Subject: Remote-controlled demolition machine for our hire fleet

We hire out demolition plant with crews, and we need a wheeled, remote-controlled demolition machine: an arm with a breaker, run from mains power, its operator standing well away. It will work mostly indoors, in concrete dust and spray water. We are a steel fabrication shop as well and will build 40 a year ourselves. At that number we can't pay for dies, moulds or casting patterns.

It has to drive through openings 1.4 m wide at 30 m a minute or better. For work it may take up a strip 2.8 m wide, on floors with hollows up to 100 mm deep under one corner. With its breaker it may weigh 4.2 t at most, because of our trailers and the floors we cross.

The arm must work all round the machine and reach at least 5.4 m from the machine's centre. It carries tools of up to 300 kg, and it must not tip at full reach to any side. In breaking a wall the tool pushes back along its axis with about 6 kN. Many rooms are only 2.4 m high, and it must be able to break walls in them, both far out and drawn in.

Our site sockets are 400 V three-phase, 63 A, to IEC 60309, with four poles including earth. Plan on a 22 kW motor. Several sites forbid radio control. The operator carries the controls on the body, and it must be possible to stop the machine both from there and at the machine itself.

On cost, think of a middle product: we accept good bought units where they save downtime, but not show. Our own fitters repair it on site, so wearing parts must come out with hand tools.

## Design

**What the opening, the floor and the wall ask for**

The design mass with breaker is 3.36 t, or 33 kN. The hard case is the arm level over the side with 300 kg at its end. The arm then loads the slewing bearing with about 30 kN·m (estimate). Tyres that pass a 1.4 m opening can't hold that, so the machine needs one stance for travel and another for work.

**Standing firm in a 2.8 m strip**

1. *Four legs on swinging brackets.* The tyre centres lie only 0.52 m from the middle. The mass centre moves out about 0.91 m at full reach (estimate), so the machine would tip on its wheels. Legs splayed 48° put the pad centres 1.05 m out, and the machine is 2.46 m wide over the pads. Legs square to the chassis would need 2.85 m. Brackets fixed at 48° would make the machine about 1.75 m wide over the folded legs in travel, so each bracket swings on a 40 mm kingpin to lie along the chassis, and a ball lock pin holds it.

2. *Leg cylinders 80/40.* At 16.5 MPa one pushes with 5,027 mm² × 16.5 = 83 kN. With its least working lever of 154 mm, and the foot 532 mm from the hinge, it lifts 24 kN. Two legs share the machine at 16.5 kN each.

3. *Four driven wheels, steered by skidding.* Turning needs about 0.8 × 33 × 1.016 / 4 = 6.7 kN·m. Wheel motors of 1.8 kN·m on tyres of 292 mm radius give 12.3 kN a side, or 12.7 kN·m over the 1.03 m track. Steered axles would add joints and take room from the legs.

**An arm that stays under the ceiling**

4. *Three sections: 870, 2,110 and 1,400 mm.* Two equal sections would reach as far. But to break a wall 4.3 m out at 1.1 m height, their elbow would rise to 2.9 m. Three sections do it with the highest point at about 2.2 m, the breaker pointing 3° down.

5. *Hydraulic cylinders at the joints.* An electric joint at the foot would need a gearbox for 27 kN·m that takes the breaker's blows on its teeth. Needs below are estimates with a 300 kg tool, each in its hardest pose:

| Cylinder | Bore/rod | Needs | Gives at 16.5 MPa |
|---|---|---|---|
| 1 | 140/70 | 149 kN | 190 kN |
| 2 | 110/60 | 129 kN | 157 kN |
| 3 | 90/50 | 70 kN | 105 kN |

   The tool's 80/45 cylinder works through a rocker and link and gives 10 kN·m at its best lever. The tool's weight asks for about 1.7 kN·m. A load-holding valve on each cylinder locks it if a hose bursts.

6. *Cylinder 1 lies behind the boom and pulls.* Under the boom, its 160 mm barrel would have no room: at 30° the boom passes only a few centimetres over the cabinet. Pulling costs the rod's area, hence the 140 mm bore. Its base and eye are one piece, so no fillet weld between them carries the pull.

7. *Welded boxes, nearly all in S355.* Boom 2 is 156 × 160 mm in 10 mm plate. Just behind cylinder 2's pin, in the pose that loads that cylinder most, it bends with about 19 kN·m on 277 cm³ and is pulled with 129 kN on 5,920 mm²: 69 + 22 = 91 MPa. That is the steady load; fatigue of the belly plates' welds under the breaker's blows has still to be worked out. Its head widens to a 420 mm fork with 60 mm ears, to hold boom 3 against side loads. Boom 1 has 25 mm sides and 8 mm skins. With stalled cylinders and a side load at the chisel it may see about 345 MPa (estimate), which is the yield strength of S355 in 25 mm plate. So its sides are of S690QL, with twice that yield strength.

8. *Pivots that fitters can renew.* Steel pins of 40 to 70 mm run in greased bronze bushes, except the kingpins, which are swung by hand. Bolted keepers or circlips hold the pins, and shims take up the weldments' tolerance. The bushes are pressed in, so a screw puller that grips behind the bush and is worked by spanner comes with each machine. All are 0.09 mm oversize. The largest, 80 mm across and 78 mm long, sits with about 14.5 MPa. At a friction of 0.15 it needs 0.15 × 14.5 × π × 80 × 78 = 43 kN. The tightest, in the cylinder eyes for 40 mm pins, is 50 mm across and 60 mm long and sits with about 37 MPa, so it needs 0.15 × 37 × π × 50 × 60 = 52 kN. On an M20 screw that takes about 0.2 × 52 × 20 = 208 N·m, or 347 N on a 600 mm spanner.

**Turning all round without twisting hoses**

9. *Power unit in the chassis.* Motor, bell housing and pump are 995 mm long, and the hood is 476 mm deep inside. The price is an oil swivel with slip rings on the slew axis.

10. *A 700 mm ball slewing ring.* Its 20 inner M16 bolts see about 4 × 30 / (20 × 0.536) = 11 kN each. The 125 cm³ drive gives 328 N·m × 4.2 × 80/14 = 7.9 kN·m before losses. Holding the arm across a 5° slope takes 30 × sin 5° = 2.6 kN·m.

**Oil and current from one plug**

11. *22 kW motor, 45 cm³ load-sensing pump.* At 1,470 rpm it gives 66 l/min; at 16.5 MPa that is 18 kW. The breaker takes 60 l/min.

12. *Hoses bend only in arcs.* Sharp corners are made in steel: banjos, swept hose ends and one bent return pipe. Each hose has its own least radius, such as 90 mm for DN10.

13. *Switchgear in a bay of its own.* A welded partition keeps the cooling air's dust out, and a gasketed door faces the terminals. A mesh grip takes the trailing cable's pull.

14. *Wired control box on a waist belt.* Two joysticks send serial commands down a lead. Stop buttons on box and cabinet drop the contactor and the valve supply.

**Making forty a year**

- Plates: laser-cut and folded, the thickest flame- or plasma-cut, then welded. Boom 1's S690QL sides are preheated for welding as the steelmaker prescribes. No part needs a die of its own.
- Slewing-ring beds: milled after welding, because welding pulls them out of flat.
- Pins, bushes, hubs and cylinder parts: turned. Slew pinion: hobbed and case-hardened.
- Covers and control box: cut sheet, folded where needed.
- Bought: motor, pump, valve banks, wheel motors, slewing ring and drive, swivel, breaker, cooler, filter, seals, tyres, rims and hose fittings.

**Putting it together, and getting back in**

1. Weld, machine and paint the frames. Press in the bushes; build and test the cylinders.
2. Fit wheel motors, hubs and wheels.
3. Slide the lower valve bank and the power unit in through the chassis end.
4. Pin on brackets, cylinders and legs; set the cabinet down with its return pipe.
5. Bolt on slewing ring, swivel, turret and drive.
6. Pin on booms 1, 2 and 3 with their cylinders, then linkage and breaker.
7. Screw on the hose ends and bolt on the counterweight base with the upper valve bank; connect hoses and wires; fill, bleed and test; fit the hood.

For service, the power unit comes out the way it went in, the side panels open onto the hoses, and the wired gear plate leaves through the cabinet door.

**Check against the brief**

- 1.4 m opening: met, 1.22 m over the hub caps.
- 30 m a minute: met by calculation, about 36. On four 0.8-litre motors and 1.83 m of tyre, 30 takes 30 / 1.83 × 4 × 0.8 = 52 l/min of the pump's 66.
- 2.8 m strip: met, 2.46 m.
- 100 mm hollow: met. A leg reaches 171 mm below the tyres, though its pad then tilts 6°.
- 4.2 t: met at 3.36 t. Adding up plates and units comes nearer 3.67 t, so the first machine must be weighed.
- 5.4 m reach, all round: met, 6.02 m from the slew axis. The slew has no stop, and boom 1 at its lowest passes over the cabinet by a few centimetres.
- 300 kg tool: met by the boom cylinders; tool tilt at the ends of its travel is to be tested.
- No tipping: missed, because nothing keeps the arm folded while the legs are up. On its legs the machine stands by estimate, 0.91 m against 1.05 m; to be tested.
- 6 kN from the tool: met level at full reach, where it relieves cylinder 1. Other poses are to be tested.
- 2.4 m rooms: met far out, 2.0 m at full reach. Drawn in, it is shown only to 4.3 m, at about 2.2 m. Nearer walls need the breaker slanting further down; those poses are to be worked out and tested, and the tool's tilt range widened if the elbow comes too high.
- 400 V, 63 A, 22 kW: met; the motor draws 41 A. The plug has four pins, and nothing in the machine needs a neutral.
- Wired control and two stops: met.
- Operator well away: missed. The control lead is drawn about 4 m long, and the chisel reaches 6.02 m. The lead must be lengthened to keep the operator well outside that circle.
- Dust and spray: to be tested.
- Hand tools: met for pins and keepers, and by calculation for the bushes, with the screw puller; its pull has to be tried on the largest bush and on the tightest. Wheels and foot pads unbolt. For the cylinder seals, the torque that frees gland and piston nut is still to be calculated.
- Forty a year without dies, moulds or patterns: met. Cost: not costed; the bought units must be priced and the shop hours counted first.

Weak spots, all of which must be cured before release:

- Nothing interlocks legs and arm, so the operator must lower the legs before reaching out. The controls must keep the arm folded until all four legs are splayed, locked and bearing, and the legs down until it is folded again, yet always let it be drawn in. Still to be worked out are the switches that prove each lock pin home, each leg loaded and the arm folded, their wiring, and what the controls do when one fails.
- With stalled cylinders and a side load at the chisel, the S355 parts welded to boom 1's sides may also come near their yield strength. They must be recalculated, and the boom tested with strain gauges.
- The suction hose bends almost at its least radius, 133 mm against 130. It needs a wider route or a swept steel end.

The model lacks the interlock, the bush puller and the longer control lead.

design.py (build123d, millimetres) builds the pieces and their assembly, and ends with product, the parts list, where each made piece names the folder of its shop programs. Part 1 of 6:

FILE: design.py
"""Wheeled electro-hydraulic demolition robot: chassis, four outriggers, turret, three-part boom, breaker and control box."""
import math
from collections import defaultdict, namedtuple

from build123d import *


SLEW, LIFT_1, LIFT_2, LIFT_3, TILT = 92, 134, -59, -72, -3
RANGE_1, RANGE_2, RANGE_3, RANGE_TILT = (30, 140), (-135, -18), (-100, 23), (-115, 35)
SPLAY, LEG_DROP, LEG_FOLD = 48, 6, 104

# Threads and fits
PITCH = {3: 0.5, 4: 0.7, 5: 0.8, 6: 1, 8: 1.25, 10: 1.5, 12: 1.75, 16: 2, 20: 2.5}
CLEAR = {3: 3.4, 4: 4.5, 5: 5.5, 6: 6.6, 8: 9, 10: 11, 12: 13.5, 16: 17.5, 20: 22}
PORT_D, PORT_PITCH = 20.955, 1.814  # G1/2, ISO 228
PLAY, PRESS, WELD_FIT = 0.08, 0.09, 0.4
BUSH_EASE = 0.07  # a bush closes by this much as it is pressed in
STRETCH = 0.978  # rubber rings are made smaller than their seats
SHIM_T = 3  # welded forks and casings are left this much wider a side, and shimmed to suit
CLIP_SHIM_T = 2  # circlip grooves lie this far outside a weldment, with shim rings to suit under the clips
EDGE_BREAK, TORCH_EDGE_BREAK = 0.4, 1  # on the open edges of laser-cut and of plasma-cut plates
OIL_BAR, HOLDING_BAR = 165, 210

# Hoses: outside diameter, bore, least bend radius, and the stiff length of a straight hose end
Hose = namedtuple("Hose", "d bore bend end")
DN6, DN8, DN10, DN12, DN16 = Hose(14, 6, 75, 40), Hose(16, 8, 85, 45), Hose(18, 10, 90, 50), Hose(22, 12, 130, 55), Hose(24, 16, 170, 60)  # EN 857 2SC
DN5, DN19, DN38 = Hose(10, 5, 50, 40), Hose(30, 19, 120, 70), Hose(50, 38, 130, 55)  # SAE 100R17, SAE 100R19, and SAE 100R4 of the half-radius kind
G3_8, G3_4, PORT_DEPTH = (16.662, 1.337), (26.441, 1.814), 12  # diameter and pitch, ISO 228
FERRULE_WALL, BANJO_TAIL, ELBOW_BEND, ELBOW_STEM, ELBOW_TAIL = 3, 60, 35, 20, 40

# Chassis; heights from its underside
BELLY_Z, BODY_L, BODY_W, BODY_H = 285, 1520, 820, 500
SHELL_T, SHELL_R, END_T, FLOOR_T, COVER_T = 10, 25, 15, 10, 5
INNER_W, INNER_H, INNER_X = BODY_W - 2 * SHELL_T, BODY_H - SHELL_T, BODY_L / 2 - END_T
WINDOW_L, WINDOW_H, WINDOW_Z, RECESS_Y, FRAME_T, PANEL_T = 530, 294, 252, 345, 8, 3
FRAME_L, RECESS_WALL_T = 600, 4
DOUBLER_L, DOUBLER_T, DOUBLER_R = 700, 5, 60
VENT_X, VENT_ZS = -680, (418, 375, 332)
HATCH_X, HATCH_L, HATCH_W = 580, 250, 540
HATCH_SCREWS = [(x, y) for x in (-90, 0, 90) for y in (-320, 320)] + [(x, y) for x in (-145, 145) for y in range(-270, 271, 135)]
INLET_SCREWS = [(145, -295), (145, 295), (80, -295), (80, 295)]
INLET_W, INLET_H, INLET_T = 660, 67, 3  # the turret passes 25 above the cowl
INLET_PATH = [(-178, 0), (-178, 35), (-135, INLET_H), (45, INLET_H), (45, 0)]
PANEL_SCREWS = [(x, WINDOW_Z + z) for x in (-238, 238) for z in (-100, 100)]
SWITCH_AT, SWITCH_SCREWS, PANEL_STUD = (122, 248), [(-28, 0), (28, 0)], (-87, 248)
SUCTION_AT, RETURN_AT, LEFT_HOSE_HOLE, RIGHT_HOSE_HOLE, RIB_HOLE = (-275, 290), (-90, 385), (272, 300), (275, 195), (280, 350)
Union = namedtuple("Union", "thread tube")  # 24 degree cone, ISO 8434-1
SUCTION, RETURN, STUB_L, STUB_THREAD, STUB_SEAT, HOSE_END_L = Union(52, 42), Union(30, 22), 28, 16, 9, 58
LEAK_AT, LEAK_AIM, DRAIN_AT = (-120, 430), -15, (-60, 262)
LID_PORTS, GASKET_T, GASKET_SET = [(90, 230), (90, 160)], 2, 1.7
MOTOR_WAY_W, MOTOR_WAY_H, MOTOR_WAY_R = 390, 460, 120
MOTOR_COVER_SCREWS = [(y, z) for y in (-220, 220) for z in (60, 240, 420)]
DRIVE_COVER_SCREWS = [(y, z) for y in (-220, 220) for z in (70, 190)]
TANK_X, TANK_Z, TANK_T, BULKHEAD_X = 325, 232, 5, -325
DUCT_W, DUCT_H, DUCT_Z = 90, 150, 125

# Wheels; z runs outward from the chassis side
TYRE_D, TYRE_IN, TYRE_OUT, RIM_D, RIM_SEAT, TREAD_BLOCKS = 584, 20, 190, 385, 330, 24
BEAD_IN, BEAD_OUT, BEAD_GRIP, RIM_WELL = TYRE_IN + 12, TYRE_OUT - 12, 1.5, 296
WHEELBASE, AXLE_H = 1016, 120
WHEEL_PCD, HUB_PILOT, HUB_D, DISC_T = 205, 161, 245, 8  # six-bolt 161/205 wheel
WHEEL_BOLT, WHEEL_PITCH, WHEEL_HOLE, WHEEL_CONE = 18, 1.5, 21.5, 28  # its bolts and their seats
FLAT_DISC_Z, DISHED_DISC_Z, HUB_FLANGE_T = 165, 115, 20
FLAT_CAP_Z, DOMED_CAP_Z = FLAT_DISC_Z + 23, DISHED_DISC_Z + 22
TAPER_D, TAPER, HUB_BACK, HUB_NUT_Z, HUB_RECESS = 60, 0.1, 52, 124, 90  # the wheel motor's 1:10 shaft
HUB_CAP_PITCH, HUB_CAP_THREAD, HUB_CAP_RELIEF, HUB_CAP_BORE = 1.5, 8, 4, 70  # the cap screws into the recess
HUB_THREAD, HUB_PITCH, HUB_NUT_H, HUB_KEY_W, HUB_KEY_TOP, KEY_PLAY = 36, 3, 22, 16, 33, 0.3
WALL_T, TRAVEL_PCD, TRAVEL_PILOT, TRAVEL_FLANGE_T, TRAVEL_PORT = 20, 224, 180, 18, (84, -160)
BRAKE_PORT_Z = -105
DIVIDER_X, DIVIDER_Y, DIVIDER_L, DIVIDER_H, DIVIDER_SCREWS = -85, 275, 100, 60, [(-35, 0), (35, 0)]

# Power unit: IEC 180 B35 motor, and a pump with SAE B flange and 1 inch shaft; z runs from the motor's flange toward the pump
MOTOR_X, MOTOR_H, MOTOR_FOOT_T, MOTOR_L, MOTOR_D = -140, 180, 25, 590, 355
BUFFER_D, BUFFER_H, BUFFER_STUD = 75, 30, 41
MOTOR_FLANGE, MOTOR_PCD, MOTOR_SPIGOT, MOTOR_SHAFT = 350, 300, 250, 48
MOTOR_FEET = [(y, z) for y in (-139.5, 139.5) for z in (-121, -400)]
BELL_L, PUMP_PILOT, PUMP_BOLTS, PUMP_SHAFT = 190, 101.6, 146, 25.4
PUMP_W, PUMP_OUTLET, PUMP_DRAIN, OUTLET_AIM, DRAIN_AIM = 116, (-20, 195), (-20, 95), 25, 115  # an aim is the way that a hose end points about its port
BANK_L, BANK_W, BANK_FOOT, BANK_AT = 300, 150, 200, (130, 205)
BANK_SECTIONS, BANK_PORT_Y, BANK_PORT_Z, BANK_COIL_Y = range(-72, 130, 40), 22, 120, 60
BANK_FEEDS, BANK_SIGNALS = ({s: (x, s * y) for s in (1, -1)} for x, y in ((-118, 55), (-138, 22)))
BANK_SCREWS = [(x, y) for x in (-135, 15) for y in (-88, 88)]

# Outriggers: x from the kingpin outward, y up from the floor
KING_X, KING_Y, KING_D, LUG_T = 820, 390, 40, 25
LOCK_R, LOCK_ANGLE, LOCK_D, LOCK_HOLE, LOCK_RIM, LOCK_L = 125, -65, 25, 25.5, 32, 78
LUG_LOW, LUG_HIGH, LUG_GAP, LUG_FOOT = 295, 735, SHIM_T + 0.5, BODY_L / 2 - KING_X
KING_SPAN, KING_KEEPER = LUG_HIGH + LUG_T - LUG_LOW, -90  # the keeper lies toward the middle of the chassis
BRACKET_W, CHEEK_T, GUARD_T, BRACKET_BACK = 180, 12, 8, 85
ARM_Z, BRACKET_TOP, BRACKET_EDGE, RIB_L = LUG_LOW + LUG_T + LUG_GAP, 770, [(BRACKET_BACK, 340), (255, 312)], 198
BACK_HALF, ARM_HALF, ARM_TONGUE, ARM_FLARE = BRACKET_W / 2 - CHEEK_T, 68, 100, 30  # the arm is narrower than the back, to pass the tyre
STOP_R, STOP_D = 51, 16
LINE_SLOT_W, LINE_SLOT_H, LINE_NOTCH = 30, 90, 10  # room for the cylinder's pipe when the leg is up
LEG_HINGE, RAM_TOP, GUARD_TOP, GUARD_LOW = (322, 333), (66, 1022), (180, 1000), (260, 878)
LEG_W, LEG_PIN, LEG_HUMP, LEG_PLATE_T = 128, (194, 3), 66, 6
STOW_R, STOW_ANGLE, STOW_D = 378, -8, 16
FOOT_X, FOOT_L, FOOT_W, FOOT_R, FOOT_T, PAD_H, PAD_WEB, HEEL_L = 570, 280, 320, 90, 12, 100, 23, 60
SOLE_Y, TOE_X, HEEL_X, ANKLE = FOOT_T + PAD_H - LEG_HINGE[1], 672, 450, (412, -170)
PAD_SCREWS = [(x, y) for x in (-45, 45) for y in (-112, 112)]
HINGE_BOSS_L = 24

# Slew; heights from the floor
DECK_Z = BELLY_Z + BODY_H
SEAT_D, SEAT_BORE, SEAT_T, RING_RECESS = 720, 480, 30, 3
RING_Z, RING_H, RING_STEP, RING_D, RACE_D = DECK_Z + SEAT_T - RING_RECESS, 63, 10, 700, 600
RING_BED = (RING_D + 0.2, RACE_D - 10)
INNER_PCD, OUTER_PCD, RING_BOLTS = 536, 664, 20
MODULE, RING_TEETH, PINION_TEETH, SHIFT, BACKLASH, PINION_W, PINION_HEX, HEX_R = 6, 80, 14, 0.3, 0.3, 60, 36, 2
PINION_R, PINION_ANGLE = MODULE * (RING_TEETH - PINION_TEETH) / 2, -90
DRIVE_PILOT, DRIVE_SEAT_D, DRIVE_SEAT_H, DRIVE_PCD, DRIVE_FLANGE = 100, 125, 20, 165, 150  # the square flange stays 20 off the cheek, clear of its weld
DRIVE_PAD, DRIVE_PAD_DEPTH = (204, 156, 40), 2
SWIVEL_HOLE, SWIVEL_D, SWIVEL_FLATS, SWIVEL_PCD, SWIVEL_ARM, V_RING_H = 130, 110, 100, 170, 95, 10.5
SWIVEL_FEED, SWIVEL_SIGNAL, SWIVEL_RETURN, SWIVEL_AIM, SWIVEL_DROP = (10, 45), (35, 35), (-30, 25), 145, 35  # the ports in its underside
FORK_SCREWS, FORK_BLOCK_T = [(SWIVEL_ARM, -40), (SWIVEL_ARM, 40)], 15
DRAIN_W, DRAIN_H, DRAIN_ANGLE = 24, 8, 81
TURRET_Z, TURRET_T, TURRET_R = RING_Z + RING_H + RING_STEP - RING_RECESS, 30, 400
TURRET_TOP, PINION_Z = TURRET_Z + TURRET_T, RING_Z + 2
DRIVE_Z = TURRET_TOP - DRIVE_PAD_DEPTH
SKIRT_H, SKIRT_T = 78, 4
CHEEK_WEB, SWIVEL_PORT_ZS, CROSSING_X, CROSSING_Z = 20, (945, 990, 1030), 140, 985
TIE_H, TIE_T, TIE_SNIPE, CHEEK_TIES = 160, 12, 30, [(500, TURRET_TOP), (-620, 1240)]

# Hood, inside faces: x forward from the slew axis
HOOD_T, HOOD_BASE_T, HOOD_DRAIN = 4, 40, 18
HOOD_BACK, HOOD_CORNER, HOOD_FRONT, HOOD_BROW = -696, -558, -220, -470
HOOD_BACK_Y, HOOD_TOP_Y, HOOD_SIDE_Y = 220, 232, 382
HOOD_Z, HOOD_WAIST, HOOD_H = TURRET_TOP + HOOD_BASE_T, 257, 685
HOOD_PEAK = HOOD_BACK + (HOOD_CORNER - HOOD_BACK) * (HOOD_TOP_Y - HOOD_BACK_Y) / (HOOD_SIDE_Y - HOOD_BACK_Y)
HOOD_SCREWS = [(y, z) for y in (-72, 72) for z in (88, 120, 620, 652)]
BASE_SCREWS = [(x, y) for x in (-490, -330) for y in (-340, 340)]
JUNCTION_SCREWS, JUNCTION_LID_SCREWS = [(0, -80), (0, 80)], [(x, y) for x in (-93, 93) for y in (-63, 63)]
WEIGHT_T, UPPER_BANK_AT, JUNCTION_AT = 40, (-390, 218), (-445, -205)
SIDE_WEIGHT, SIDE_WEIGHT_Y = (140, 500, 100), 192

# Boom: each section has x along it from its own pivot, y on its back
BOOM_FOOT, ANCHOR, ANCHOR_W = (450, 1160), (-575, 1500), 206  # so high that boom 1 at its lowest slews over the cabinet
BOOM_1, BOOM_2, BOOM_3 = 870, 2110, 1400
LIFT_PIN, MAIN_PIN, RAM_PIN, SMALL_PIN, BUSH_WALL, BUSH_FLANGE = 70, 60, 50, 40, 5, 4
FORK_W, FORK_GAP, PLATE_T, PLATE_R, MAIN_BOSS_D = 420, 280, 10, 25, 124
EAR_T, MAIN_BOSS_L = (FORK_W - FORK_GAP) / 2 - PLATE_T, FORK_GAP - 2 * (BUSH_FLANGE + SHIM_T) - 1
B1_HALF, B1_EAR, B1_SKIN, B1_SKIN_R, B1_WEB_Z, B1_WEB_T = 75, 140, 8, 18, 86, 12
B1_BELLY_R, B1_NOTCH_X, B1_NOTCH_HALF, B1_SLOT_R, B1_BULKHEAD_T, B1_BULKHEAD_LOW = 62, 285, 72, 60, 20, -5
B1_BULKHEAD_X = BOOM_1 - B1_EAR - B1_BULKHEAD_T
B1_SIDE, B1_LEDGE, B1_TAIL = 25, 20, 220  # the sides carry the arm from the ears to the webs
B1_INNER = FORK_W / 2 - B1_SIDE
B1_EAR_T = B1_INNER - FORK_GAP / 2
B1_RAM_1, B1_RAM_2 = (285, 5), (558, -42)
B2_W, B2_TOP, B2_BOTTOM, B2_TAPER = 156, MAIN_BOSS_D / 2, -98, 260
STRAP_T, STRAP_LAP, B2_NIPPLE = 6, 90, -118
FLARE_FROM, FLARE_TO, B2_EAR, CROTCH_TOP, CROTCH_LOW = 1810, 2020, 2035, 2000, 1865
B2_MIDDLE, B2_INNER_H = (B2_TOP + B2_BOTTOM) / 2, B2_TOP - B2_BOTTOM - 2 * PLATE_T
FORK_WEB_L, FORK_WEB_T, FORK_WEB_SLANT, FORK_WEB_LEDGE, B2_VENT = 217, 8, 20, 6, 12  # the ledge leaves room on the ear for the web's weld
B2_RAM_2, B2_RAM_3, BELLY_T, BELLY_FROM, BELLY_TO = (1085, -250), (1195, -250), 12, 830, 1425
B3_W, B3_TOP, B3_SIDE, B3_SKIN, HORN, HORN_TOP, HORN_W = 170, 55, 8, 6, (20, 230), 280, 250
B3_RAM_3, B3_WAIST, ROCKER_AT = (183, -170), (420, -125), (1220, 0)
B3_WAIST_R, B3_BLEND, B3_RUN_ON, B3_SKIN_R = 480, 80, 100, 14  # the sides blend into the waist, and the bottom runs on past it before it turns up
ROCKER_L, ROCKER_RAM, ROCKER_TIE, LINK_L, LINK_D, MOUNT_ARM = 360, (268, 78), (160, 40), 300, 42, 200
LINKAGE_GAP, LINKAGE_T, FLANGE_T = 196, 15, 20
TOOL_BOSS_D, TOOL_BOSS_L = 80, LINKAGE_GAP - 2 * (BUSH_FLANGE + SHIM_T) - 1
LEG_BOSS_L = BRACKET_W - 2 * (CHEEK_T + BUSH_FLANGE + SHIM_T) - 1
ROCKER_PINS = [((0, 0), 15), (ROCKER_RAM, 195), ((ROCKER_L, 0), 175)]  # and the direction of each keeper
MOUNT_X, MOUNT_H, MOUNT_W = 130, 380, 330
MOUNT_SCREWS = [(y, z) for y in (-150, -50, 50, 150) for z in (-144, 144)]
HAMMER_L, HAMMER_W, CASING_T, CHISEL_D, CHISEL_OUT = 780, 170, 15, 75, 360
CASING_W = HAMMER_W + 2 * SHIM_T
HAMMER_SCREWS = [(x, y) for x in (130, 620) for y in (-50, 50)]
CASING_EDGE, HAMMER_PORT, CHISEL_STROKE = [(0, 165), (200, 165), (560, 105), (HAMMER_L, 105)], (260, 0), 40
KEEPER_T, KEEPER_BITE, KEEPER_PITCH, KEEPER_REACH, PIN_TAIL = 8, 7, 44, 20, 17

# Tool pipes: (x along the boom, distance from its middle plane)
PIPE_D, PIPE_WALL, PIPE_BEND, PIPE_Y = 22, 2, 60, -10
CLAMP_H, CLAMP_PAD_T, POST_L, ARM_POST_L, CLAMP_SCREWS = 18, 20, 100, 130, [(0, -16.5), (0, 16.5)]
CLAMP_W, CLAMP_L = 30, 50  # body and holes to DIN 3015-1, group 3
PIPE_NEAR, ARM_PIPE_Z = (z + CLAMP_PAD_T + CLAMP_H for z in (B2_W / 2, FORK_W / 2 + ARM_POST_L))
PIPE_PATH = [(360, PIPE_NEAR + POST_L), (480, PIPE_NEAR + POST_L), (610, PIPE_NEAR), (1545, PIPE_NEAR), (1690, 225)]
COUPLING_L, COUPLING_SWEEP, COUPLING_AIMS = 135, 45, {1: 85, -1: -35}
GUIDE_XS, GUIDE_W, GUIDE_H = (560, 1450), 120, 26
POST_X, CLAMP_XS, ARM_POST, ARM_PIPE = 425, (655, 1495), (355, 10), (225, 435)  # the pipe on boom 1 leaves room at its lower end for the hose's bend
B2_TOOLING_HOLES = [(x, PIPE_Y) for x in CLAMP_XS]  # the clamp pads are welded over them

# Cylinders: z from the base pin along the rod
Ram = namedtuple("Ram", "name bore wall rod pin thread closed stroke flow pulls stop cap cushion", defaults=(15, False))  # flow: litres a minute; pulls: the rod side carries the weight; stop: the gland's stop tube
LEG_RAM = Ram("Leg", 80, 7.5, 40, SMALL_PIN, 27, 542, 295.5, 18, False, 7)
RAM_1 = Ram("Lift", 140, 10, 70, LIFT_PIN, 52, 819, 465, 55, True, 45, cap=26, cushion=True)
RAM_2 = Ram("Reach", 110, 7.5, 60, RAM_PIN, 36, 836, 538, 50, False, 34)
RAM_3 = Ram("Dipper", 90, 7.5, 50, RAM_PIN, 36, 722, 440, 35, False, 20)
TILT_RAM = Ram("Tilt", 80, 7.5, 45, SMALL_PIN, 27, 985, 390, 24, True, 35)
CAP_SPIGOT, ROD_TAIL, PISTON_L, GLAND_IN, GLAND_HEAD = 4, 4, 34, 50, 12
GLAND_THREAD, FINE_PITCH, PORT_SPIGOT, PORT_H, BASE_PORT, ROD_PORT = 20, 2, 16, 24, 24, 49
GLAND_STEP, SEAL_GRIP, GUIDE_T, BACKUP_T = 5, 1.4, 1.55, 1.4
PISTON_GROOVE, PISTON_GROOVE_W, PISTON_SEAL_Z, ROD_GROOVE, ROD_GROOVE_W, ROD_SEAL_Z = 15.5, 6.3, -8, 10, 8, -8  # housings to ISO 7425-1 and ISO 5597
ROD_GUIDE_W, ROD_GUIDE_Z, PISTON_GUIDE_W, PISTON_GUIDE_Z, GUIDE_PROUD = 25, -37, 15, -30.5, 0.35  # the rings keep steel off steel
WIPER_GROOVE, WIPER_LAND, WIPER_W, WIPER_H, WIPER_Z = 8, 5, 5, 8, 5  # groove and open land are so much wider than the rod
PISTON_NUT, RELIEF_R, RELIEF_ZS = {27: (41, 27), 36: (55, 36), 52: (80, 42)}, 3, (4 - PISTON_L, 6 - PISTON_L)  # nuts: across flats, height
ROOT_FACE, ROOT_SHARE = 1.5, 0.3  # what a weld groove leaves of a wall, and a weld cone of a bar's diameter
CUSHION_D, CUSHION_L, CUSHION_PLAY, CHECK_VALVE_AT, RELIEF_VALVE_AT, CHECK_THREAD = 84, 28, 0.15, (57, 0), (-57, 0), (12, 1.5)
TANG_D, TANG_END, TANG_CHAMFER, TANG_R = 140, 70, 40, 3  # the eye that is one piece with the base of cylinder 1
LINE_D, LINE_Z, VALVE_SOCKET, ELBOW_SOCKET, SOCKET_L = 16, 16, 44, 20, 14  # the pipe from a holding valve to the other port
VALVE_H, VALVE_PORTS = 32, [(-28, 0), (28, 0)]
BANJO_AIMS = {"Leg": (90, 90), "Lift": (50, 50), "Reach": (-40, 40), "Dipper": (-40, 40), "Tilt": (90, -90)}
EYE_D, EYE_FLAT, EYE_W = (dict(zip((SMALL_PIN, RAM_PIN, LIFT_PIN), sizes)) for sizes in ((88, 100, 130), (38, 42, 54), (60, 60, 78)))
EYE_GAP, LIFT_GAP, LIFT_BOSS_D = EYE_W[RAM_PIN] + 2, EYE_W[LIFT_PIN] + 2, 100
EYE_WELD = 8  # the fillet between eye and cap

# Cabinet: x from its louvred face, z from its underside
CABINET_X, CABINET_L, CABINET_W, CABINET_H, CABINET_T, CABINET_FLOOR, CABINET_SEAM = 768, 430, 400, 400, 3, 8, 90
CABINET_ARM_Y, CABINET_SCREW_XS, LOUVRE_ZS = 150, (115, 335), (75, 155, 235, 315)
LID_SCREWS = [(x, y) for x in (15, CABINET_L / 2, CABINET_L - 15) for y in (-185, 185)]
PARTITION_X, GEAR_X, GEAR_T = 245, 262, 6
BAFFLE_X, COOLER_X, COOLER_PORT_Y, FAN_Z = 22, 56, 135, 180
COOLER_PORT_ZS, COOLER_AIMS, COOLER_STEM, FILTER_PORT_Z, UNION_SEAT = (92, 325), (-105, -135), 70, 42, 18
COOLER_SCREWS, FILTER_AT = [(COOLER_X, -110), (COOLER_X, 110)], (185, -90)
DOORWAY_W, DOORWAY_H, DOOR_AT, DOOR_RIM, DOOR_T = 340, 330, (0, 202), 22, 4
DOOR_X, GEAR_POST_L = CABINET_L + FRAME_T + GASKET_SET, GEAR_X - PARTITION_X - CABINET_T
DOOR_SCREWS = [(y * (DOORWAY_W + DOOR_RIM) / 6, DOOR_AT[1] + z * (DOORWAY_H + DOOR_RIM) / 6) for y in (-3, -1, 1, 3) for z in (-3, -1, 1, 3) if 3 in (abs(y), abs(z))]
GEAR_SCREWS = [(y, DOOR_AT[1] + z) for y in (-153, 153) for z in (-148, 148)]
MAINS_D, SLACK_R, GRIP_AT, GRIP_HANG, GRIP_LEAD, GRIP_L, GRIP_Z, THIMBLE_T = 27, 95, (70, -100), -56, 240, 300, 26, 15
CABINET_GLANDS, COOLER_HOSE = [(395, y) for y in (-165, -52, 0, 40, 80, 120, -108)], (195, 112)  # the last is the control lead's socket
ISOLATOR_AT, ISOLATOR_SCREWS, MACHINE_STOP_AT = (-114, 280), [(-28, -46), (28, 46)], (395, 330)
HANDLE_SCREWS = [(x, y) for x in (-24, 24) for y in (-24, 24)]
STARTER_AT, SUPPLY_AT, RELAY_AT, BOARD_AT = (-55, 130), (110, 148), (122, 296), (10, 300)
STARTER_SCREWS = [(x, y) for x in (-80, 80) for y in (-70, 70)]
PLATE_EARTHS, FLOOR_EARTHS, ARM_EARTH = [(62, 220), (66, 52)], [(385, 156), (225, -178)], (180, -35)
FILTER_SCREWS, GROMMETS, GLAND_D, POWER_GLAND_D = [(-34, 0), (34, 0)], [(175, 200), (175, 231)], 20, 40
SUPPLY_SCREWS, RELAY_SCREWS = [(0, -72), (0, 72)], [(0, -55), (0, 55)]
VALVE_BOARD, STICK_BOARD, BOARD_T, BOARD_EDGE, SPACER_H = (160, 100), (90, 70), 1.6, 5, 10
VALVE_PLUGS = {"supply": (70, -20), "coils": (0, -36), "lead": (-70, 0), "bus": (70, 20), "switches": (70, 3)}
STICK_PLUGS = {"lead": (-32, 0), "left": (2, -28), "right": (2, 28), "stop": (38, 12), "mode": (38, -12), "lamp": (20, 28)}

# Control box, lying on its front: x out of its panel, y up, z along it
CONTROL_AT, CONTROL_L, CONTROL_H, CONTROL_T, CONTROL_END_T = (-150, -1935), 470, 200, 2, 8
CONTROL_PATH = [(0, CONTROL_H), (-80, CONTROL_H), (-140, 140), (-140, 28), (-112, 0), (0, 0)]
CONTROL_SCREWS = [(y, z) for y in (-88, 88) for z in (-215, 0, 215)]
STICK_Z, STICK_SCREWS = 130, [(x, y) for x in (-28, 28) for y in (-28, 28)]
STOP_AT, LAMP_AT, MODE_AT, PANEL_HOLE = (62, -70), (62, 0), (62, 70), 22.3  # IEC 60947-5-1 panel holes
LEAD_AT, BLANK_AT, END_SCREWS = (-70, 40), (-40, 32), [(-120, 106), (-82, 22)]
BOW_PIVOT, BOW_H, BOW_W, BOW_T, BELT_T = (-55, 100), 145, 50, 4, 6
STRAP_AT, BELT_X, BOW_DIP, BOW_SHOULDER, BOW_WAIST = (115, -188), 90, 36, 175, 40
BUCKLE_AT, BOW_PLATE_HOLES = (-85, 190), {-2: 6, 41: 20, 81: 10}

# Hose routes: how far the first corner lies ahead of the start, the corners between, and how far the last lies short of the end; those of a pair stand under 1 and -1
HOSE_FLAT, HOSE_STEP = 4, 15  # the least straight between two bends, and degrees between the points of a bend
CHASSIS_ROUTES = {
    "suction": (105, 40), "case drain": (75, 10), "pump": (270, (50, 280, 450), 110), "pump signal": (70, 85),
    "swivel feed": (65, 65), "swivel signal": (55, 55), "swivel return": (175, 240),
    "cooler": (75, (795, -10, 155), 120), "filter": (15, 80),
    "left brakes": (270, 50), "left wheels": {1: (55, 55), -1: (45, 45)},
    "right brakes": (135, 50), "right wheels": {1: (55, (240, 310, 115), 45), -1: (50, (250, 320, 90), 50)},
    "far divider": {1: (220, (25, 280, 245), 70), -1: (80, (140, 265, 345), 70)},
    "near divider": {1: (195, (25, -165, 275), 90), -1: (100, (190, 90, 340), 185)},
    "far left": {1: (90, (-315, 255, 355), 50), -1: (145, (-70, 280, 355), 80)},
    "near left": {1: (105, (20, -35, 415), 55), -1: (240, (25, -15, 425), 55)},
    "far right": {1: (160, (310, 320, 220), (560, 295, 210), 55), -1: (225, (240, 275, 225), (550, 265, 210), 50)},
    "near right": {1: (55, (140, 135, 300), (325, 40, 220), 80), -1: (165, (330, 45, 195), 50)},
}
TURRET_ROUTES = {
    "signal": (75, (-295, 280, 1145), 165),
    "feed": {1: (185, 390), -1: (160, (-260, 300, 1320), 155)},
    "slew": {1: (65, (-195, 115, 1315), (-95, -80, 985), (-80, -320, 870), 320), -1: (110, (-230, 285, 1215), (-160, 150, 990), (-165, -100, 980), 160)},
    "boom 1": {1: (215, 50), -1: (80, 100)},
    "boom 2": {1: (275, (-70, 145, 1240), (215, 215, 940), (105, -125, 985), 110), -1: (305, (100, 380, 1305), 325)},
    "boom 3": {1: (100, (15, 165, 1395), (120, -25, 1025), 145), -1: (65, (-245, 220, 1315), (-80, 265, 1190), 150)},
    "tool": {1: (55, (-20, 265, 1630), (190, 120, 920), (145, -120, 990), 130), -1: (50, (-160, 275, 1470), (-40, 280, 1275), 195)},
    "breaker": {1: (410, (85, 275, 1205), (135, 235, 970), (80, -205, 995), 205), -1: (1430, 880)},
}
RAM_ROUTES = {"boom 2": (30, 90), "boom 3": (230, 80)}  # round the barrel to the holding valve, in its frame
TILT_ROUTES = {1: (100, (1650, -285, 205), (1670, -515, -135), (1655, -655, -130), (1560, -845, 85), 55), -1: (160, (1565, -315, -95), (1600, -475, -180), 210)}  # in the frame of boom 2
TILT_ENDS = {1: (40, 75), -1: (40, 105)}

# Free hoses and leads: (place, direction); the breaker's loops in the frame of boom 3, right and left
TOOL_LOOPS = {1: [((420, -500, 440), (0.75, -0.65, 0.25)), ((550, -590, 460), (0.85, -0.5, 0)), ((820, -670, 460), (1, -0.05, 0)), ((1500, -340, 490), (0.6, 0.8, 0))],
              -1: [((530, -630, -570), (0.95, -0.35, -0.05)), ((680, -670, -560), (1, -0.15, 0.15)), ((1000, -630, -530), (0.9, 0.35, 0.05)), ((1340, -430, -510), (0.8, 0.55, 0.2))]}
TILT_LOOPS = {1: [((2030, -630, 210), (0.9, 0.45, 0)), ((550, -10, 200), (-0.05, 1, -0.1))], -1: [((2020, -700, -220), (0.65, 0.7, 0.25)), ((560, -50, -200), (0.15, 0.95, -0.2))]}  # on boom 2, and on boom 3
KNEE_LOOPS = {1: ((15, 35, 330), (0.8, 0.25, -0.5)), -1: ((-25, 35, -305), (0.85, 0.35, 0.4))}  # on boom 2
FOOT_LOOPS = {1: ((410, -365, 1075), (0.1, -0.15, 0.95)), -1: ((405, 385, 1075), (0.15, -0.1, 1))}  # on the turret
LIFT_LOOPS = {1: ((-205, 160, 1315), (0.95, -0.25, -0.25)), -1: ((-175, 155, 1350), (0.85, -0.3, -0.45))}  # on the turret
RAM_LOOPS = {"boom 2": ((25, 85, 290), (0.85, 0.1, -0.5)), "boom 3": ((130, 60, 670), (0.95, -0.4, 0))}
LEG_LOOPS = {"left": {1: [((905, 245, 385), (0.55, -0.2, 0.8)), ((945, 275, 525), (-0.15, 0.55, 0.8))], -1: [((855, 250, 360), (0.7, -0.15, 0.7)), ((935, 255, 560), (-0.2, 0.45, 0.9))]},
             "right": {1: [((880, 270, 280), (0.65, -0.15, 0.75)), ((960, 275, 510), (-0.25, 0.45, 0.85))], -1: [((905, 240, 350), (0.45, -0.1, 0.9)), ((945, 250, 545), (-0.2, 0.35, 0.9))]}}  # outward from the middle of the chassis
LEAD_RUN = [((1222, -180, 650), (0.6, -1, 0)), ((1190, -300, 850), (-0.6, -0.4, 1)), ((985, -505, 1030), (-1, -0.8, 0)), ((850, -612, 960), (-0.3, -0.15, -1)), ((770, -640, 760), (-0.25, 0, -1)), ((690, -635, 460), (-0.3, 0, -1)),
            ((545, -640, 195), (-1, 0, -1)), ((30, -735, 8), (-1, -0.4, 0)), ((-362, -962, 7), (-1, -0.8, 0)), ((-607, -1185, 7), (-1, -0.8, 0)), ((-715, -1330, 7), (0, -1, 0)), ((-555, -1584, 12), (1, -0.5, 0)), ((-330, -1600, 30), (1, 0, 0))]
PLUG_AT, PLUG_D = (1990, -1060), 110


# ---------------------------------------------------------------- sketches and features

UP, DOWN = (Align.CENTER, Align.CENTER, Align.MIN), (Align.CENTER, Align.CENTER, Align.MAX)
SIDE, END, FLIP = Plane.XZ.location, Plane.YZ.location, Rot(180, 0, 0)
BOTH = (1, -1)


def polar(radius, angle, about=(0, 0)):
    return about[0] + radius * math.cos(math.radians(angle)), about[1] + radius * math.sin(math.radians(angle))


def circle_of(diameter, count, start=0, about=(0, 0)):
    return [polar(diameter / 2, start + 360 * k / count, about) for k in range(count)]


def shifted(points, by):
    return [(x + by[0], y + by[1]) for x, y in points]


def mirrored(point):
    return [(s * point[0], point[1]) for s in BOTH]


def heading(a, b):
    return math.degrees(math.atan2(b[1] - a[1], b[0] - a[0]))


def facing(origin, z, x=None):
    return Plane(origin, x_dir=x, z_dir=z).location


def face_of(arcs):
    """A face, normal +Z, from corners (start, middle, end) joined by straight lines."""
    edges = []
    for (a, m, b), following in zip(arcs, arcs[1:] + arcs[:1]):
        if (b - a).length > 1e-6:
            edges.append(Edge.make_three_point_arc(a, m, b))
        if (following[0] - b).length > 1e-6:
            edges.append(Edge.make_line(b, following[0]))
    face = Face(Wire(edges))
    return face if face.normal_at().Z > 0 else -face


def outline(*corners):
    """A sketch through corners (x, y) or (x, y, fillet radius)."""
    points, arcs = [Vector(c[0], c[1]) for c in corners], []
    for k, (p, corner) in enumerate(zip(points, corners)):
        if len(corner) == 2:
            arcs.append((p, p, p))
            continue
        back, on = (points[k - 1] - p).normalized(), (points[(k + 1) % len(points)] - p).normalized()
        half, r = math.acos(back.dot(on)) / 2, corner[2]
        arcs.append((p + back * (r / math.tan(half)), p + (back + on).normalized() * (r / math.sin(half) - r), p + on * (r / math.tan(half))))
    return face_of(arcs)


def symmetric(*half):
    """An outline that is mirrored about X, from the corners of one side."""
    return outline(*half, *[(c[0], -c[1], *c[2:]) for c in reversed(half)])


def around(*circles):
    """A sketch drawn anticlockwise round circles (x, y, radius); a negative radius is a hollow, none a corner."""
    circles = [(Vector(c[0], c[1]), c[2] if len(c) > 2 else 0) for c in circles]
    normals = [heading(tuple(a), tuple(b)) - math.degrees(math.acos((r - s) / (b - a).length)) for (a, r), (b, s) in zip(circles, circles[1:] + circles[:1])]
    arcs = []
    for k, (centre, r) in enumerate(circles):
        sweep_angle = (normals[k] - normals[k - 1]) % 360 - 360 * (r < 0)
        arcs.append(tuple(centre + Vector(polar(r, normals[k - 1] + sweep_angle * f)) for f in (0, 0.5, 1)))
    return face_of(arcs)


def oblong(length, width, radius=0, at=(0, 0)):
    return outline(*[(at[0] + x * length / 2, at[1] + y * width / 2, *[radius] * bool(radius)) for x, y in ((-1, -1), (1, -1), (1, 1), (-1, 1))])


def hexagon(across_flats, *radius):
    return outline(*[(*corner, *radius) for corner in circle_of(across_flats / math.cos(math.pi / 6), 6)])


def strip(path, thickness, radius):
    """The section of a bent sheet that lies to the left of its path, with that inside radius."""
    points = [Vector(p) for p in path]
    lefts = [Vector(a.Y - b.Y, b.X - a.X).normalized() for a, b in zip(points, points[1:])]
    near, far = [], []
    for k, p in enumerate(points):
        a, b = lefts[max(k - 1, 0)], lefts[min(k, len(lefts) - 1)]
        q, turn = p + (a + b) * (thickness / (1 + a.dot(b))), a.cross(b).Z
        near.append((p.X, p.Y, *[radius + thickness * (turn > 0)] * (a is not b)))
        far.append((q.X, q.Y, *[radius + thickness * (turn < 0)] * (a is not b)))
    return outline(*near, *reversed(far))


def half_section(*corners):
    """A sketch to revolve about Z, through corners (diameter, z) or (diameter, z, fillet radius)."""
    return Plane.XZ * outline(*[(c[0] / 2, *c[1:]) for c in corners])


def sleeve(outer, inner, z0, z1, edge=0):
    """The half section of a ring, its four edges chamfered."""
    if not edge:
        return half_section((inner, z0), (outer, z0), (outer, z1), (inner, z1))
    e = 2 * edge
    return half_section((inner + e, z0), (outer - e, z0), (outer, z0 + edge), (outer, z1 - edge), (outer - e, z1), (inner + e, z1), (inner, z1 - edge), (inner, z0 + edge))


def gear(teeth, root, tip, backlash):
    """Involute teeth between two radii, 20 degrees, the first on X."""
    pitch, pressure = MODULE * teeth / 2, math.radians(20)
    base = pitch * math.cos(pressure)
    involute = lambda r: math.tan(math.acos(min(base / r, 1))) - math.acos(min(base / r, 1))
    half = lambda r: math.degrees((MODULE * (math.pi / 2 + 2 * SHIFT * math.tan(pressure)) - backlash) / (2 * pitch) + involute(pitch) - involute(r))
    low, foot = max(root, base), 1.3 if root < base else 1  # the hob leaves a fillet under the base circle
    radii, edges = [low + (tip - low) * (k / 5) ** 1.5 for k in range(6)], []
    for tooth in range(teeth):
        spot = lambda r, side, on=0: Vector(polar(r, 360 * (tooth + on) / teeth + side * half(r)))
        edges += [Edge.make_spline([spot(r, side) for r in radii]) for side in BOTH]
        edges += [Edge.make_spline([spot(root, foot * side), spot(root + 0.6, 1.12 * side), spot((root + low) / 2 + 0.4, 1.005 * side), spot(low, side)]) for side in BOTH if root < low]
        edges += [Edge.make_three_point_arc(spot(tip, -1), spot(tip, 0), spot(tip, 1)), Edge.make_three_point_arc(spot(root, foot), spot(root, 0, 0.5), spot(root, -foot, 1))]
    face = Face(Wire(edges))
    return face if face.normal_at().Z > 0 else -face


def holes(points, diameter, plane=Plane.XY):
    """Holes right through, square to the plane."""
    with Locations(*[plane.location * Pos(*p) for p in points]):
        Hole(diameter / 2)


def window(sketch, plane=Plane.XY):
    """Cuts the sketch right through."""
    extrude(plane * sketch, 3000, both=True, mode=Mode.SUBTRACT)


def sink(face, points, diameter, depth):
    """Holes of a depth, into a face whose Z looks out of the metal."""
    with Locations(*[face * Pos(*p) for p in points]):
        Cylinder(diameter / 2, depth, align=DOWN, mode=Mode.SUBTRACT)


def tap(face, points, size, depth):
    """Blind threads, their core holes three pitches deeper."""
    sink(face, points, size, depth)
    sink(face, points, size - PITCH[size], depth + 3 * PITCH[size])


def studs(face, points, diameter, height):
    with Locations(*[face * Pos(*p) for p in points]):
        Cylinder(diameter / 2, height, align=UP)


def keeper_screws(at, pin, angle=90):
    """The two screws of the keeper that lies in that direction from a pin."""
    middle = polar(pin / 2 - KEEPER_BITE + KEEPER_REACH, angle, at)
    return [polar(KEEPER_PITCH / 2, angle + 90 * s, middle) for s in BOTH]


def board_screws(size):
    return [(x * (size[0] / 2 - BOARD_EDGE), y * (size[1] / 2 - BOARD_EDGE)) for x in BOTH for y in BOTH]


def threads(face, points, size, depth, male=False, pitch=None):
    """The list of a bought unit's threads, which run into a face."""
    ends = [[tuple((face * Pos(*p, z)).position) for z in (0, -depth)] for p in points]
    return [{"male": male, "d": size, "pitch": pitch or PITCH[size], "from": a, "to": b} for a, b in ends]


def port_threads(faces, thread, male=False):
    """The same for oil ports, or for the stud of a fitting."""
    return [t for face in faces for t in threads(face, CENTRE, thread[0], PORT_DEPTH - male, male, thread[1])]


CENTRE = [(0, 0)]
OUTER_BOLTS = circle_of(OUTER_PCD, RING_BOLTS, 180 / RING_BOLTS)
SEAT_CLAMPS, DRIVE_AT, DRIVE_SCREWS = circle_of(SEAT_D - 50, 4, 45), polar(PINION_R, PINION_ANGLE), circle_of(DRIVE_PCD, 4, 45)
RACE_NIPPLES, GEAR_NIPPLE, BOLT_ACCESS = [polar(RACE_D / 2 + 10, s * 36) for s in BOTH], polar(MODULE * RING_TEETH / 2, 55), (0, INNER_PCD / 2)
BANJO_MOUTH = facing((BANJO_TAIL, 0, LINE_Z), (1, 0, 0))
PUMP_PORTS = [facing((s * PUMP_W / 2, *at), (s, 0, 0), (0, 1, 0)) * Rot(0, 0, aim) for s, at, aim in ((1, PUMP_OUTLET, OUTLET_AIM), (-1, PUMP_DRAIN, DRAIN_AIM))]
LEAK_PORT = facing((TANK_X - PORT_H, *LEAK_AT), (-1, 0, 0), (0, 0, 1)) * Rot(0, 0, LEAK_AIM)
COOLER_PORTS = [END * Pos(COOLER_PORT_Y, z, COOLER_X + 30) * Rot(0, 0, aim) for z, aim in zip(COOLER_PORT_ZS, COOLER_AIMS)]
FILTER_PORT = facing((0, 45, FILTER_PORT_Z), (0, 1, 0), (0, 0, 1))
SWIVEL_PORT = Pos(*SWIVEL_RETURN, -SWIVEL_DROP) * Rot(0, 0, SWIVEL_AIM) * FLIP
PIPE_PLANES = {s: Pos(0, PIPE_Y) * Rot(90 * s, 0, 0) for s in BOTH}
RETURN_PATH = [(BODY_L / 2 + STUB_L - STUB_SEAT, RETURN_AT[1]), *[(CABINET_X + FILTER_AT[0], z) for z in (RETURN_AT[1], BODY_H + CABINET_FLOOR - UNION_SEAT)]]

# ---------------------------------------------------------------- chassis

def make_chassis_shell():
    """Deck and both sides, bent from one plate."""
    y, deck = BODY_W / 2, Pos(0, 0, BODY_H)
    with BuildPart() as part:
        extrude(Plane.YZ * strip([(y, 0), (y, BODY_H), (-y, BODY_H), (-y, 0)], SHELL_T, SHELL_R), BODY_L / 2, both=True)
        window(oblong(WINDOW_L, WINDOW_H, 40, (0, WINDOW_Z)), Plane.XZ)
        for z in VENT_ZS:
            window(oblong(74, 28, 13, (VENT_X, z)), Plane.XZ)
        for s in BOTH:
            axle = (s * WHEELBASE / 2, AXLE_H)
            holes([axle], TRAVEL_PILOT + 0.5, Plane.XZ)
            holes(circle_of(TRAVEL_PCD, 4, 45, axle), CLEAR[16], Plane.XZ)
            window(oblong(HATCH_L, HATCH_W, 30, (s * HATCH_X, 0)))
        sink(deck, shifted(HATCH_SCREWS, (HATCH_X, 0)) + shifted(INLET_SCREWS, (-HATCH_X, 0)), 8, SHELL_T)
        sink(deck, circle_of(SWIVEL_PCD, 4, 45), 10, SHELL_T)
        sink(deck, circle_of(INNER_PCD, RING_BOLTS), CLEAR[20], SHELL_T)
        holes(CENTRE, SWIVEL_HOLE)
    return part.part


def make_side_doubler():
    """Frames the opening in each side, under the slew ring."""
    x, top = DOUBLER_L / 2, BODY_H - SHELL_R - SHELL_T
    with BuildPart() as part:
        extrude(outline((-x, FLOOR_T), (x, FLOOR_T), (x, top, DOUBLER_R), (-x, top, DOUBLER_R)), DOUBLER_T)
        window(oblong(WINDOW_L, WINDOW_H, 40, (0, WINDOW_Z)))
    return part.part


def make_chassis_floor():
    with BuildPart() as part:
        extrude(oblong(BODY_L, INNER_W), FLOOR_T)
        holes([(MOTOR_X + z, y) for y, z in MOTOR_FEET], CLEAR[12])
        holes(shifted(BANK_SCREWS, BANK_AT), 10)
        for s in BOTH:
            holes(shifted(DIVIDER_SCREWS, (DIVIDER_X, s * DIVIDER_Y)), CLEAR[8])
            for at in mirrored((170, s * (RECESS_Y + INNER_W / 2) / 2)):  # water and grit fall out of the side recesses
                window(oblong(160, 28, 13, at))
    return part.part


def cross_section():
    y = INNER_W / 2
    return outline((-y, FLOOR_T), (y, FLOOR_T), (y, INNER_H, SHELL_R), (-y, INNER_H, SHELL_R))


def make_motor_end():
    """The power unit slides in through this end."""
    with BuildPart() as part:
        extrude(cross_section(), END_T)
        window(oblong(MOTOR_WAY_W, 2 * MOTOR_WAY_H, MOTOR_WAY_R))
        holes(MOTOR_COVER_SCREWS, 10)
        holes(mirrored(LEFT_HOSE_HOLE), 50)
    return part.part


def make_drive_end():
    """The outer wall of the tank; the wheel motors' hoses are reached below it."""
    with BuildPart() as part:
        extrude(cross_section(), END_T)
        window(oblong(390, 190, 15, (0, AXLE_H + 3)))
        holes(DRIVE_COVER_SCREWS, 10)
        holes(mirrored(RIGHT_HOSE_HOLE), 50)
        holes([RETURN_AT], RETURN.thread - 4)
        holes([DRAIN_AT], PORT_D)
    return part.part


def make_deck_rib():
    """Arches over the motor and carries the slew ring."""
    y = INNER_W / 2
    with BuildPart() as part:
        extrude(outline((-y, 250), (-205, 250), (-205, 455, 60), (205, 455, 60), (205, 250), (y, 250), (y, INNER_H, SHELL_R), (-y, INNER_H, SHELL_R)), PLATE_T)
        holes(mirrored(RIB_HOLE), 80)
    return part.part


def make_tank_wall():
    """Floor and inner wall of the oil tank."""
    with BuildPart() as part:
        extrude(Plane.XZ * strip([(TANK_X, INNER_H), (TANK_X, TANK_Z), (INNER_X, TANK_Z)], TANK_T, 8), INNER_W / 2, both=True)
        extrude(Plane.YZ * cross_section(), BODY_L, mode=Mode.INTERSECT)
        holes([SUCTION_AT], SUCTION.thread - 4, Plane.YZ)
        holes([LEAK_AT], PORT_SPIGOT + 0.3, Plane.YZ)
    return part.part


def weld_stub(union, play=0):
    """Male end of a 24 degree cone union, welded into the tank."""
    d, tube, neck = union.thread, union.tube, STUB_L - STUB_THREAD
    with BuildPart() as part:
        revolve(half_section((tube - 4, -TANK_T), (d - 4 - WELD_FIT, -TANK_T), (d - 4 - WELD_FIT, 0), (d + 6, 0), (d + 6, neck - 5), (d - 3, neck - 5), (d - 3, neck), (d, neck), (d, STUB_L - 1.5), (d - 3, STUB_L),
                             (tube + 2.5, STUB_L), (tube + play, STUB_L - 6 + 2.5 * play), (tube + play, STUB_L - STUB_SEAT), (tube - 4, STUB_L - STUB_SEAT)))
    return part.part


def hose_end(union, size):
    """Sealing cone with O-ring, swivel nut, and the ferrule that is crimped on the hose."""
    tube, ferrule = union.tube, size.d + 8
    with BuildPart() as part:
        extrude(Pos(0, 0, 2 - STUB_THREAD) * hexagon(union.thread + 8), STUB_THREAD + 6)
        sink(Pos(0, 0, 1), CENTRE, union.thread, STUB_THREAD)
        revolve(half_section((tube - 5, -6), (tube, -6), (tube + 2.5, 0), (tube + 2.5, 12), (ferrule, 14), (ferrule, HOSE_END_L), (tube - 5, HOSE_END_L)))
    return part.part


def make_tank_stub():
    return weld_stub(SUCTION)


def make_return_stub():
    return weld_stub(RETURN, 0.2)  # the pipe's seat is B11


def make_suction_hose_end():
    return hose_end(SUCTION, DN38)


def make_return_nut():
    """Union nut with its cutting ring, whose collar comes to a stop on the end of the stub."""
    with BuildPart() as part:
        extrude(Pos(0, 0, 2 - STUB_THREAD) * hexagon(36), STUB_THREAD + 6)
        sink(Pos(), CENTRE, RETURN.thread, STUB_THREAD)
        holes(CENTRE, PIPE_D)
    return part.part


def make_return_pipe():
    """From the filter to the tank, which lie too close for a hose."""
    return bent_pipe(RETURN_PATH)


def make_filter_union():
    with BuildPart() as part:
        revolve(half_section((0, 1 - PORT_DEPTH), (G3_4[0], 1 - PORT_DEPTH), (G3_4[0], 0), (RETURN.thread, 0), (RETURN.thread, UNION_SEAT), (0, UNION_SEAT)))
        extrude(hexagon(32), 10)
        extrude(Pos(0, 0, 14) * hexagon(36), 22)
        sink(Pos(0, 0, 36), CENTRE, PIPE_D, 36 - UNION_SEAT)
        holes(CENTRE, PIPE_D - 2 * PIPE_WALL)
    return part.part


def hose_tail(size, mouth, length):
    """The straight end of a fitting, and the ferrule that is crimped on the hose."""
    studs(mouth * FLIP, CENTRE, size.bore + 3, length)
    studs(mouth * FLIP, CENTRE, size.d + 2 * FERRULE_WALL, size.d + 8)
    sink(mouth, CENTRE, size.bore - 1, length)


def swept_mouth(stem, angle):
    """Where the hose leaves a swept end, Z along the hose."""
    return Pos(ELBOW_BEND, 0, stem) * Rot(0, angle, 0) * Pos(-ELBOW_BEND, 0, ELBOW_TAIL)


def swept_tail(size, stem, angle):
    """A steel bend from Z toward X on top of a stem, and its tail."""
    section = Pos(0, 0, stem) * Face(Wire.make_circle((size.bore + 3) / 2), [Wire.make_circle((size.bore - 1) / 2)])
    revolve(section, Axis((ELBOW_BEND, 0, stem), (0, 1, 0)), angle)
    hose_tail(size, swept_mouth(stem, angle), ELBOW_TAIL)


def hose_elbow(size, stem=ELBOW_STEM):
    """Swept hose end on a G3/4 adaptor; it is aimed before its swivel nut is tightened."""
    with BuildPart() as part:
        Cylinder(G3_4[0] / 2, PORT_DEPTH - 1, align=DOWN)
        extrude(hexagon(32), ELBOW_STEM)
        Cylinder((size.bore + 3) / 2, stem, align=UP)
        holes(CENTRE, size.bore - 1)
        swept_tail(size, stem, 90)
    return part.part


def hose_banjo(size):
    """Banjo hose end with its G3/8 bolt."""
    with BuildPart() as part:
        Cylinder(13, 26, align=UP)
        extrude(hexagon(22), 33)
        Cylinder(G3_8[0] / 2, PORT_DEPTH - 1, align=DOWN)
        hose_tail(size, BANJO_MOUTH, BANJO_TAIL)
        sink(Pos(0, 0, 22), CENTRE, 11, 22 + PORT_DEPTH)
    return part.part


def make_pressure_elbow():
    return hose_elbow(DN12)


def make_return_elbow():
    return hose_elbow(DN16)


def make_cooler_elbow():
    """Its long drop brings the hose out in front of the fan motor."""
    return hose_elbow(DN16, COOLER_STEM)


def make_leg_banjo():
    return hose_banjo(DN6)


def make_boom_banjo():
    return hose_banjo(DN10)


def make_travel_motor_wall():
    """Doubles the side of the chassis behind a wheel motor's flange."""
    with BuildPart() as part:
        extrude(outline((-130, FLOOR_T - AXLE_H), (130, FLOOR_T - AXLE_H), (130, TANK_Z - AXLE_H), (-130, TANK_Z - AXLE_H)), WALL_T)
        holes(CENTRE, TRAVEL_PILOT + 1.5)
        holes(circle_of(TRAVEL_PCD, 4, 45), 16)
    return part.part


def make_recess_frame():
    with BuildPart() as part:
        extrude(oblong(FRAME_L, INNER_H - FLOOR_T, at=(0, (INNER_H + FLOOR_T) / 2)), FRAME_T)
        window(oblong(440, 240, 20, (0, WINDOW_Z)))
        holes(PANEL_SCREWS, 8)
    return part.part


def make_recess_wall():
    """Closes an end of a side recess."""
    y = INNER_W / 2
    with BuildPart() as part:
        extrude(outline((RECESS_Y, FLOOR_T), (y, FLOOR_T), (y, INNER_H, SHELL_R), (RECESS_Y, INNER_H)), RECESS_WALL_T)
    return part.part


def make_recess_panel():
    with BuildPart() as part:
        extrude(oblong(WINDOW_L - 4, WINDOW_H - 4, 38, (0, WINDOW_Z)), PANEL_T)
        holes(PANEL_SCREWS, CLEAR[8])
    return part.part


def make_switch_panel():
    with BuildPart() as part:
        add(make_recess_panel())
        holes([SWITCH_AT], 22)
        holes(shifted(SWITCH_SCREWS, SWITCH_AT), CLEAR[4])
        holes([PANEL_STUD], CLEAR[6])
    return part.part


def make_motor_cover():
    with BuildPart() as part:
        extrude(oblong(476, 474, 20, (0, 239)), COVER_T)
        holes(MOTOR_COVER_SCREWS, CLEAR[10])
        for z in range(90, 350, 32):
            window(oblong(300, 10, 4, (0, z)))
    return part.part


def make_drive_cover():
    with BuildPart() as part:
        extrude(oblong(476, 230, 20, (0, DUCT_Z)), COVER_T)
        holes(DRIVE_COVER_SCREWS, CLEAR[10])
        window(oblong(DUCT_W, DUCT_H, 15, (0, DUCT_Z)))
    return part.part


def make_tank_lid():
    with BuildPart() as part:
        extrude(oblong(330, 680, 45), COVER_T)
        holes(HATCH_SCREWS, CLEAR[8])
        holes(LID_PORTS, PORT_D)
    return part.part


def make_tank_gasket():
    with BuildPart() as part:
        extrude(oblong(330, 680, 45), GASKET_T)
        window(oblong(HATCH_L, HATCH_W, 30))
        holes(HATCH_SCREWS, CLEAR[8])
    return part.part


def make_sealing_washer():
    return seal(14, 8.7, 1)


def make_drain_plug():
    with BuildPart() as part:
        revolve(half_section((0, -14), (PORT_D, -14), (PORT_D, 0), (26, 0), (26, 4), (0, 4)))
        extrude(hexagon(19), 12)
    return part.part


def make_breather():
    with BuildPart() as part:
        revolve(half_section((0, -12), (PORT_D, -12), (PORT_D, 0), (32, 0), (32, 10), (56, 10), (56, 40, 8), (0, 40)))
    return part.part


def make_oil_sensor():
    with BuildPart() as part:
        revolve(half_section((0, -180), (16, -180), (16, -150), (8, -150), (8, -12), (PORT_D, -12), (PORT_D, 0), (18, 0), (18, 24), (0, 24)))
        extrude(hexagon(27), 10)
    return part.part


def make_inlet_plate():
    with BuildPart() as part:
        extrude(symmetric((-180, 340, 5), (170, 340, 45)), COVER_T)
        window(oblong(150, HATCH_W, 30, (-45, 0)))
        holes(INLET_SCREWS, CLEAR[8])
    return part.part


def make_inlet_cowl():
    with BuildPart() as part:
        extrude(strip(INLET_PATH[::-1], INLET_T, 4), INLET_W / 2, both=True)
    return part.part


def make_inlet_mesh():
    """Diamond mesh at each end of the motor's air inlet."""
    with BuildPart() as part:
        extrude(outline(INLET_PATH[0], *[(*p, 4 + INLET_T) for p in INLET_PATH[1:-1]], INLET_PATH[-1]), 2)
        for row in range(4):
            for column in range(5 if row < 3 else 4):
                x, y = 24 - 40 * column - 20 * (row % 2), 14 + 12 * row
                window(outline((x - 16, y), (x, y - 9), (x + 16, y), (x, y + 9)))
    return part.part


def make_ring_seat():
    """Bridges the deck to the rib, the tank wall and both recess frames. Its recess, milled after welding, beds and centres the slew ring.
    Two channels underneath, whose mouths the welds leave open, drain the gear's room onto the deck."""
    with BuildPart() as part:
        Cylinder(SEAT_D / 2, SEAT_T, align=UP)
        holes(CENTRE, SEAT_BORE)
        extrude(Rot(0, 0, DRAIN_ANGLE) * oblong(2 * SEAT_D, DRAIN_W), DRAIN_H, mode=Mode.SUBTRACT)
        sink(Pos(0, 0, SEAT_T), CENTRE, RACE_D, RING_RECESS)
        holes(SEAT_CLAMPS, CLEAR[8])
        holes(circle_of(INNER_PCD, RING_BOLTS), 16)
    return part.part


# ---------------------------------------------------------------- wheels and travel drive

def make_tyre():
    """The foam's pressure sets its wire beads against both flanges of the rim."""
    bead = RIM_SEAT - BEAD_GRIP
    with BuildPart() as part:
        revolve(half_section((bead, BEAD_IN), (RIM_D, BEAD_IN), (RIM_D + 4, TYRE_IN + 4), (450, TYRE_IN - 2, 150), (TYRE_D, TYRE_IN + 10, 22),
                             (TYRE_D, TYRE_OUT - 10, 22), (450, TYRE_OUT + 2, 150), (RIM_D + 4, TYRE_OUT - 4), (RIM_D, BEAD_OUT), (bead, BEAD_OUT)))
        with Locations((0, 0, TYRE_IN), (0, 0, TYRE_OUT)), PolarLocations(TYRE_D / 2, TREAD_BLOCKS):
            Box(20, 10, 80, mode=Mode.SUBTRACT)
    return part.part


def rim(disc_z, face, back, valve_hole):
    """Drop-centre rim with two flanges."""
    well = [(RIM_SEAT, 54), (RIM_WELL, 66), (RIM_WELL, 98), (RIM_SEAT, 112)]
    with BuildPart() as part:
        revolve(half_section((HUB_PILOT, disc_z), *back, *[(d - 12, z) for d, z in reversed(well)], (RIM_SEAT - 12, BEAD_IN - 6), (RIM_D, BEAD_IN - 6), (RIM_D, BEAD_IN), (RIM_SEAT, BEAD_IN), *well,
                             (RIM_SEAT, BEAD_OUT), (RIM_D, BEAD_OUT), (RIM_D, TYRE_OUT, 5), (RIM_D - 26, TYRE_OUT, 6), *face, (HUB_PILOT, disc_z + DISC_T)))
        with Locations((0, 0, disc_z + DISC_T)), PolarLocations(WHEEL_PCD / 2, 6):
            CounterSinkHole(WHEEL_HOLE / 2, WHEEL_CONE / 2, DISC_T, 90)
        window(valve_hole)
    return part.part


def make_flat_rim():
    z = FLAT_DISC_Z + DISC_T
    return rim(FLAT_DISC_Z, [(338, z + 7, 6), (305, z + 7, 6), (288, z, 6)], [(RIM_SEAT - 12, FLAT_DISC_Z)], oblong(50, 28, 13, polar(127, -90)))


def make_dished_rim():
    z = DISHED_DISC_Z + DISC_T
    return rim(DISHED_DISC_Z, [(325, 181, 6), (316, 168, 4), (288, 166, 5), (268, z, 8)], [(282, DISHED_DISC_Z), (300, 158), (RIM_SEAT - 12, 158)], oblong(28, 28, 13, polar(114, -30)))


def make_wheel_bolt():
    with BuildPart() as part:
        revolve(half_section((0, -DISC_T - HUB_FLANGE_T), (WHEEL_BOLT, -DISC_T - HUB_FLANGE_T), (WHEEL_BOLT, (WHEEL_BOLT - WHEEL_CONE) / 2), (WHEEL_CONE, 0), (WHEEL_CONE, 2), (0, 2)))
        extrude(hexagon(24), 14)
    return part.part


def taper_at(z):
    return TAPER_D - TAPER * (z - HUB_BACK), z
